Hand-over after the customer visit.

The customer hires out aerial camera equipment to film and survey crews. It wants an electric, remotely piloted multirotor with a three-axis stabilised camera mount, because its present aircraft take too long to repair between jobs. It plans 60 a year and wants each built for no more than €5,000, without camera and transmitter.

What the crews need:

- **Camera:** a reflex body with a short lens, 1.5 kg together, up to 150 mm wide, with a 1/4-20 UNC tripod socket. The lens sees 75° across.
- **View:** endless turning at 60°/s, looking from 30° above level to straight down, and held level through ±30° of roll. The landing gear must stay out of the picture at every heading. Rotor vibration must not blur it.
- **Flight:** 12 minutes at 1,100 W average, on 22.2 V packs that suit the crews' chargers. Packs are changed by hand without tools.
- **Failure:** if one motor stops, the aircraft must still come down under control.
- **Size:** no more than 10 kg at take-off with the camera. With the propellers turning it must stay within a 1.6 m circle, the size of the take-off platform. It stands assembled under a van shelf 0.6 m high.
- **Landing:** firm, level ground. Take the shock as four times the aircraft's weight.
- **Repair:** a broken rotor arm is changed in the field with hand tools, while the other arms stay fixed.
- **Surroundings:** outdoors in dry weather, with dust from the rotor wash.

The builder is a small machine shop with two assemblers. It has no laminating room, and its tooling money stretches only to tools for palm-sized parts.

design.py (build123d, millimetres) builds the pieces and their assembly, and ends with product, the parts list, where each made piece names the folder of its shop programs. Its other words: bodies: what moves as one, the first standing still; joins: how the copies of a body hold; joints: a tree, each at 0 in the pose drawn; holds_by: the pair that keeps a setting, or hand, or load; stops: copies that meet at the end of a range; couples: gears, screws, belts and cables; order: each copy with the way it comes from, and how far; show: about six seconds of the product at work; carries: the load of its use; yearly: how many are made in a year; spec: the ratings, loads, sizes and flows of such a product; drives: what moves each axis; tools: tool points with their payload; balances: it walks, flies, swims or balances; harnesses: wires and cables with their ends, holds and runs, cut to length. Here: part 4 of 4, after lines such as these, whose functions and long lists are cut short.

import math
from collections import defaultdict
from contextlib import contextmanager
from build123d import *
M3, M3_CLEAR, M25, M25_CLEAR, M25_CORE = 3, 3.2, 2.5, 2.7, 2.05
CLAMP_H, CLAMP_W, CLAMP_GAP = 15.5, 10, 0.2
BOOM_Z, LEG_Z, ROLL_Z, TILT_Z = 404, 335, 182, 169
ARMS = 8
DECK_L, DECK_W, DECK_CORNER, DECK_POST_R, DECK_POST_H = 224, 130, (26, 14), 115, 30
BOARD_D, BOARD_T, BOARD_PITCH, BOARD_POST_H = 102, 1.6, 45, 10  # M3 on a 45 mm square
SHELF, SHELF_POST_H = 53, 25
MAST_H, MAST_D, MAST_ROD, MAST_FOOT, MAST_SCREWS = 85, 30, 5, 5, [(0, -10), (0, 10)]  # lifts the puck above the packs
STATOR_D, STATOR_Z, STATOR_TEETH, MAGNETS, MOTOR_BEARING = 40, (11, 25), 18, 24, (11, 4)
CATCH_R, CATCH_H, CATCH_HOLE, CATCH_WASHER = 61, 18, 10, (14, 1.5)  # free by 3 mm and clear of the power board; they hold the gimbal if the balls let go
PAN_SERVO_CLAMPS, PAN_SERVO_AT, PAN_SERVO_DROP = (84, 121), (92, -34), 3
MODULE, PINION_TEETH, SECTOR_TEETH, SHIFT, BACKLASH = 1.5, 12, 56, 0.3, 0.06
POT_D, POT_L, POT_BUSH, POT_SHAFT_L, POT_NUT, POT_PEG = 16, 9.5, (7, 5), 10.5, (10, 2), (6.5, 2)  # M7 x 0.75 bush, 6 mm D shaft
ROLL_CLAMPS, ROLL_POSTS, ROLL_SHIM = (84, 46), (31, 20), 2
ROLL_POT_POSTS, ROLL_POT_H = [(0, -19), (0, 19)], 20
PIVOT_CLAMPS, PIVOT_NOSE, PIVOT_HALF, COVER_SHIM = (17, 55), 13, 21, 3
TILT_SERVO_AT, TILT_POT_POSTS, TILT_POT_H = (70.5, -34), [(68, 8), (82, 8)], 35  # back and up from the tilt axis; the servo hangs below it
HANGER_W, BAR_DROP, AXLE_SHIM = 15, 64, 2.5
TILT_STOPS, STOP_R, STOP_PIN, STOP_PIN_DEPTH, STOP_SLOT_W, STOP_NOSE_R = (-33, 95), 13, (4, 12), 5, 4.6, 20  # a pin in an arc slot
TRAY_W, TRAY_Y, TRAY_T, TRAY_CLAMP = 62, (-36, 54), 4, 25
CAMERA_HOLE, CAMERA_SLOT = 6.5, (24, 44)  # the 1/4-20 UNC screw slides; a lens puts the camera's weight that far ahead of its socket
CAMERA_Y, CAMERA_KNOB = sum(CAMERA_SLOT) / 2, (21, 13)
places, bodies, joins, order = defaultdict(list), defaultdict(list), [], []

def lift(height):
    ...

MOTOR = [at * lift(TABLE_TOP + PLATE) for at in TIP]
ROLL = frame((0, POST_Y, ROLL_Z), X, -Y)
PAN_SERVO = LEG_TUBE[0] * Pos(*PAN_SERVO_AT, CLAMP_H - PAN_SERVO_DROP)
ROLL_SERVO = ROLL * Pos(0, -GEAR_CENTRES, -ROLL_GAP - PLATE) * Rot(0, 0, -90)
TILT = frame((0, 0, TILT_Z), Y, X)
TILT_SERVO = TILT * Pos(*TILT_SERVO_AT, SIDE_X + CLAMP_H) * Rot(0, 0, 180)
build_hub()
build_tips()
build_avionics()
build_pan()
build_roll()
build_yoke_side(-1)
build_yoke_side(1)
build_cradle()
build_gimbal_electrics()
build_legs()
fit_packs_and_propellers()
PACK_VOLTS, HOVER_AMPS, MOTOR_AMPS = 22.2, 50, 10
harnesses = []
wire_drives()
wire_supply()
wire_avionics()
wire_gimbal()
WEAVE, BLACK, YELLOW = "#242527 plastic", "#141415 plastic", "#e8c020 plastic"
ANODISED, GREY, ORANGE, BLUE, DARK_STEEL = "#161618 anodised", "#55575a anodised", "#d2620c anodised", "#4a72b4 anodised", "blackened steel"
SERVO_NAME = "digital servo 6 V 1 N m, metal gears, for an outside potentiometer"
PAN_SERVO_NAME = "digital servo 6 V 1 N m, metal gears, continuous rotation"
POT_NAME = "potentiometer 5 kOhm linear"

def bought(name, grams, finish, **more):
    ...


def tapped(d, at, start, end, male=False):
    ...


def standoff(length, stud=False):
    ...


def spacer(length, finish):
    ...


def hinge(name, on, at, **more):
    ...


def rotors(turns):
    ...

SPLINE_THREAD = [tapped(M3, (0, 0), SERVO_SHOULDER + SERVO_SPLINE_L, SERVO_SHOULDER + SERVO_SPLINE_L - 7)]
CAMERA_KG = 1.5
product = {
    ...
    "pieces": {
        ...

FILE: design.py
        "Flight regulator": bought("step-down regulator 36 V to 5 V 3 A with voltage sensor", 20, BLACK),
        "Compass": bought("satellite receiver and compass 5 V 0.4 W", 22, "#d8d8d8 plastic"),
        "Compass mast": bought(f"GPS mast {MAST_H} high", 16, ANODISED, threads=[tapped(M3, p, 0, MAST_FOOT) for p in MAST_SCREWS]),
        "Status lamp": bought("LED status module 5 V 0.5 W", 10, "#b9bbbd plastic"),
        "Grommet": bought("rubber grommet 7 x 9 x 1", 0.3, "black rubber", material="rubber"),
        "Edge trim": bought("rubber edge trim for 2 mm sheet, 340 long", 3, "black rubber", material="rubber"),
        "Heading band": bought("self-adhesive vinyl film, 55 wide", 1, "#f23a1e plastic"),
        "Spare strap": bought("hook-and-loop battery strap, 22 wide", 4, "#c8102e fabric", material="fabric"),
        "Damper ball": bought("silicone damper ball 15 x 22", 1.9, "#0f6480 rubber", material="silicone"),
        "Black damper ball": bought("silicone damper ball 15 x 22, black", 1.9, "black rubber", material="silicone"),
        "Pan servo lid": bought(PAN_SERVO_NAME, 8, BLACK),
        "Pan servo motor case": bought(PAN_SERVO_NAME, 26, ORANGE),
        "Pan servo gear case": bought(PAN_SERVO_NAME, 19, BLACK),
        "Pan servo output": bought(PAN_SERVO_NAME, 3, "steel", threads=SPLINE_THREAD),
        "Servo lid": bought(SERVO_NAME, 8, BLACK),
        "Servo motor case": bought(SERVO_NAME, 26, ORANGE),
        "Servo gear case": bought(SERVO_NAME, 19, BLACK),
        "Servo output": bought(SERVO_NAME, 3, "steel", threads=SPLINE_THREAD),
        "Pan belt": bought("toothed belt HTD 366-3M-6", 5, "black rubber", material="rubber"),
        "Tilt belt": bought("toothed belt HTD 330-3M-6", 4.5, "black rubber", material="rubber"),

        "6902 outer ring": bought("sealed ball bearing 6902-2RS", 11, "steel"),
        "6902 inner ring": bought("sealed ball bearing 6902-2RS", 5, "steel"),
        "F686 outer ring": bought("flanged ball bearing F686ZZ", 2.1, "steel"),
        "F686 inner ring": bought("flanged ball bearing F686ZZ", 0.9, "steel"),
        "Pot case": bought(POT_NAME, 6, BLACK, threads=[tapped(POT_BUSH[0], (0, 0), 0, -POT_BUSH[1], True)]),
        "Pot shaft": bought(POT_NAME, 2, "steel"),
        "Pot nut": bought("panel nut M7 x 0.75", 0.7, "zinc steel", threads=[tapped(POT_BUSH[0], (0, 0), 0, POT_NUT[1])]),
        "Stabiliser": bought("three-axis gimbal stabiliser with pan gyro 6 V 1 W", 35, BLACK),
        "Servo regulator": bought("step-down regulator 8.4 V to 6 V, limited to 5 A", 14, BLACK),
        "Gimbal pack": bought("lithium polymer battery 2S 7.4 V 0.8 Ah, protected against short circuit and deep discharge, 8 A", 47, BLACK),
        "Video transmitter": bought("5.8 GHz video transmitter 6 V 1 W", 12, BLACK),
        "Video socket": bought("JST PH 2 inline socket", 0.4, BLACK),
        "Gimbal receiver": bought("2.4 GHz serial receiver 6 V 0.3 W on foam tape", 5, BLACK),
        "Gimbal gyro": bought("attitude sensor 6 V 0.1 W on foam tape", 3, BLACK),
        "Gyro tie": bought("cable tie 2.5 x 120", 0.3, BLACK, material="PA6"),
        "Camera screw": bought("captive camera thumb screw 1/4-20 UNC, fluted knob 21 x 13", 14, "stainless steel"),
        "Board standoff": standoff(BOARD_POST_H),
        "Shelf standoff": standoff(SHELF_POST_H, True),
        "Deck standoff": standoff(DECK_POST_H),
        "Long standoff": standoff(TILT_POT_H),
        "Short standoff": standoff(ROLL_POT_H),
        "Catch standoff": standoff(CATCH_H),
        "End shim": bought("pack of shim rings 6 x 8 x 0.1", 0.1, "stainless steel"),
        "Axle shim": bought("spacer ring 6 x 8 x 2.5", 0.45, "brass"),
        "Roll shim": spacer(ROLL_SHIM, ANODISED),
        "Cover spacer": spacer(COVER_SHIM, ORANGE),
        "Servo spacer": spacer(PAN_SERVO_DROP, ANODISED),
        "Screw M3x6": {"bought": "ISO7380 M3x6", "finish": DARK_STEEL},
        "Screw M3x8": {"bought": "ISO7380 M3x8", "finish": DARK_STEEL},
        "Screw M3x10": {"bought": "ISO7380 M3x10", "finish": DARK_STEEL},
        "Screw M3x12": {"bought": "ISO7380 M3x12"},
        "Screw M3x16": {"bought": "ISO7380 M3x16", "finish": DARK_STEEL},
        "Screw M3x18": {"bought": "ISO7380 M3x18"},
        "Screw M3x25": {"bought": "ISO7380 M3x25", "finish": DARK_STEEL},
        "Screw M3x35": {"bought": "ISO7380 M3x35", "finish": DARK_STEEL},
        "Screw M2.5x6": {"bought": "ISO7380 M2.5x6", "finish": DARK_STEEL},
        "Screw M2.5x8": {"bought": "ISO7380 M2.5x8"},
        "Screw M3x40": {"bought": "ISO4762 M3x40", "finish": "#5d5b57 nickel"},
        "Screw M3x45": {"bought": "ISO4762 M3x45", "finish": "#5d5b57 nickel"},
        "Cap screw M2.5x12": {"bought": "ISO4762 M2.5x12", "finish": DARK_STEEL},
        "Set screw M3x4": {"bought": "ISO4026 M3x4", "finish": DARK_STEEL},
        "Set screw M3x6": {"bought": "ISO4026 M3x6", "finish": DARK_STEEL},
        "Set screw M3x12": {"bought": "ISO4026 M3x12", "finish": DARK_STEEL},
        "Mount pin": {"bought": "ISO2338 2.5x6"},
        "Stop pin": {"bought": "ISO2338 4x12"},
        "Lock nut M3": {"bought": "ISO10511 M3", "finish": DARK_STEEL},
        "Nut M2.5": {"bought": "ISO4032 M2.5"},
        "Pan nut": {"bought": "ISO7040 M12", "finish": DARK_STEEL},
        "E-clip": {"bought": "DIN6799 5"},
    },
    "bodies": dict(bodies),
    "joins": joins,
    "joints": [
        *[hinge(f"rotor {k + 1}", "airframe", at * lift(STATOR_Z[0])) for k, at in enumerate(MOTOR)],
        hinge("pan", "airframe", lift(LEG_Z)),
        hinge("roll", "pan", ROLL, range=[-35, 35]),  # without power the hub meets the pillars at about 40 degrees, before the sector runs out
        hinge("tilt", "roll", TILT, range=list(TILT_STOPS)),  # the stabiliser keeps between 30 degrees up and 90 down
        hinge("pan servo", "pan", PAN_SERVO),
        hinge("roll servo", "pan", ROLL_SERVO),
        hinge("tilt servo", "roll", TILT_SERVO),
        {"name": "camera screw", "type": "turn-slide", "on": "tilt", "moves": "camera screw", "at": [0, CAMERA_Y, TILT_Z - BAR_DROP + CLAMP_H],
         "axis": [0, 1, 0], "about": [0, 0, 1], "range": {"slide": [y - CAMERA_Y for y in CAMERA_SLOT]}, "holds_by": "hand"},  # loose until it is drawn up in a camera
    ],
    "stops": [{"joint": "tilt", "at": angle, "between": ["Stop pin-1", "Tilt stop plate-1"]} for angle in TILT_STOPS]
             + [{"joint": "camera screw.slide", "at": y - CAMERA_Y, "between": ["Camera screw-1", "Camera tray-1"]} for y in CAMERA_SLOT],
    "couples": [
        {"follows": "pan servo", "drive": "pan", "between": ["Servo pulley-1", "Pan pulley-1"], "belt": "Pan belt-1"},
        {"follows": "roll servo", "drive": "roll", "ratio": -SECTOR_TEETH / PINION_TEETH, "between": ["Roll pinion-1", "Roll sector-1"]},
        {"follows": "tilt servo", "drive": "tilt", "between": ["Servo pulley-2", "Tilt pulley-1"], "belt": "Tilt belt-1"},
    ],
    "drives": [
        # 370 rpm/V gives 0.026 N m an ampere: 10 A without end, 19 A at the peak.
        *[{"joint": f"rotor {k}", "by": [f"Motor stator-{k}", f"Motor bell-{k}"], "rated": 0.25, "peak": 0.49, "speed": 39000} for k in range(1, ARMS + 1)],
        # A servo gives 0.45 N m without end and 1 N m stalled; belt and gears lose a tenth.
        {"joint": "pan", "by": ["Pan servo gear case-1", "Pan servo output-1"], "rated": 1.9, "peak": 4.4, "speed": 75},
        {"joint": "roll", "by": ["Servo gear case-1", "Servo output-1"], "rated": 1.8, "peak": 4.2, "speed": 80},
        {"joint": "tilt", "by": ["Servo gear case-2", "Servo output-2"], "rated": 1.9, "peak": 4.4, "speed": 75},
    ],
    "tools": [{"on": "Camera tray-1", "at": [0, 0, TILT_Z - BAR_DROP + CLAMP_H + TRAY_T], "payload_kg": CAMERA_KG}],
    "carries": [{"on": ["Camera tray-1"], "newtons": 9.81 * CAMERA_KG}],
    "balances": True,  # it flies
    "order": order,
    "harnesses": harnesses,
    "show": [
        {"move": {**rotors(2), "tilt": 45}, "seconds": 1.5, "steady": True},
        {"move": {**rotors(4), "pan": 90, "tilt": 90}, "seconds": 1.5, "steady": True},
        {"move": {**rotors(6), "pan": 180, "roll": 25, "tilt": 20}, "seconds": 1.5, "steady": True},
        {"move": {**rotors(8), "pan": 90, "roll": -25, "tilt": -20}, "seconds": 1.5, "steady": True},
        {"move": {**rotors(10), "pan": 0, "roll": 0, "tilt": 0}, "seconds": 1.5, "steady": True},
    ],
    "spec": {"grams": 7000, "volts": PACK_VOLTS, "watts": 1100, "run_hours": 0.2},
}
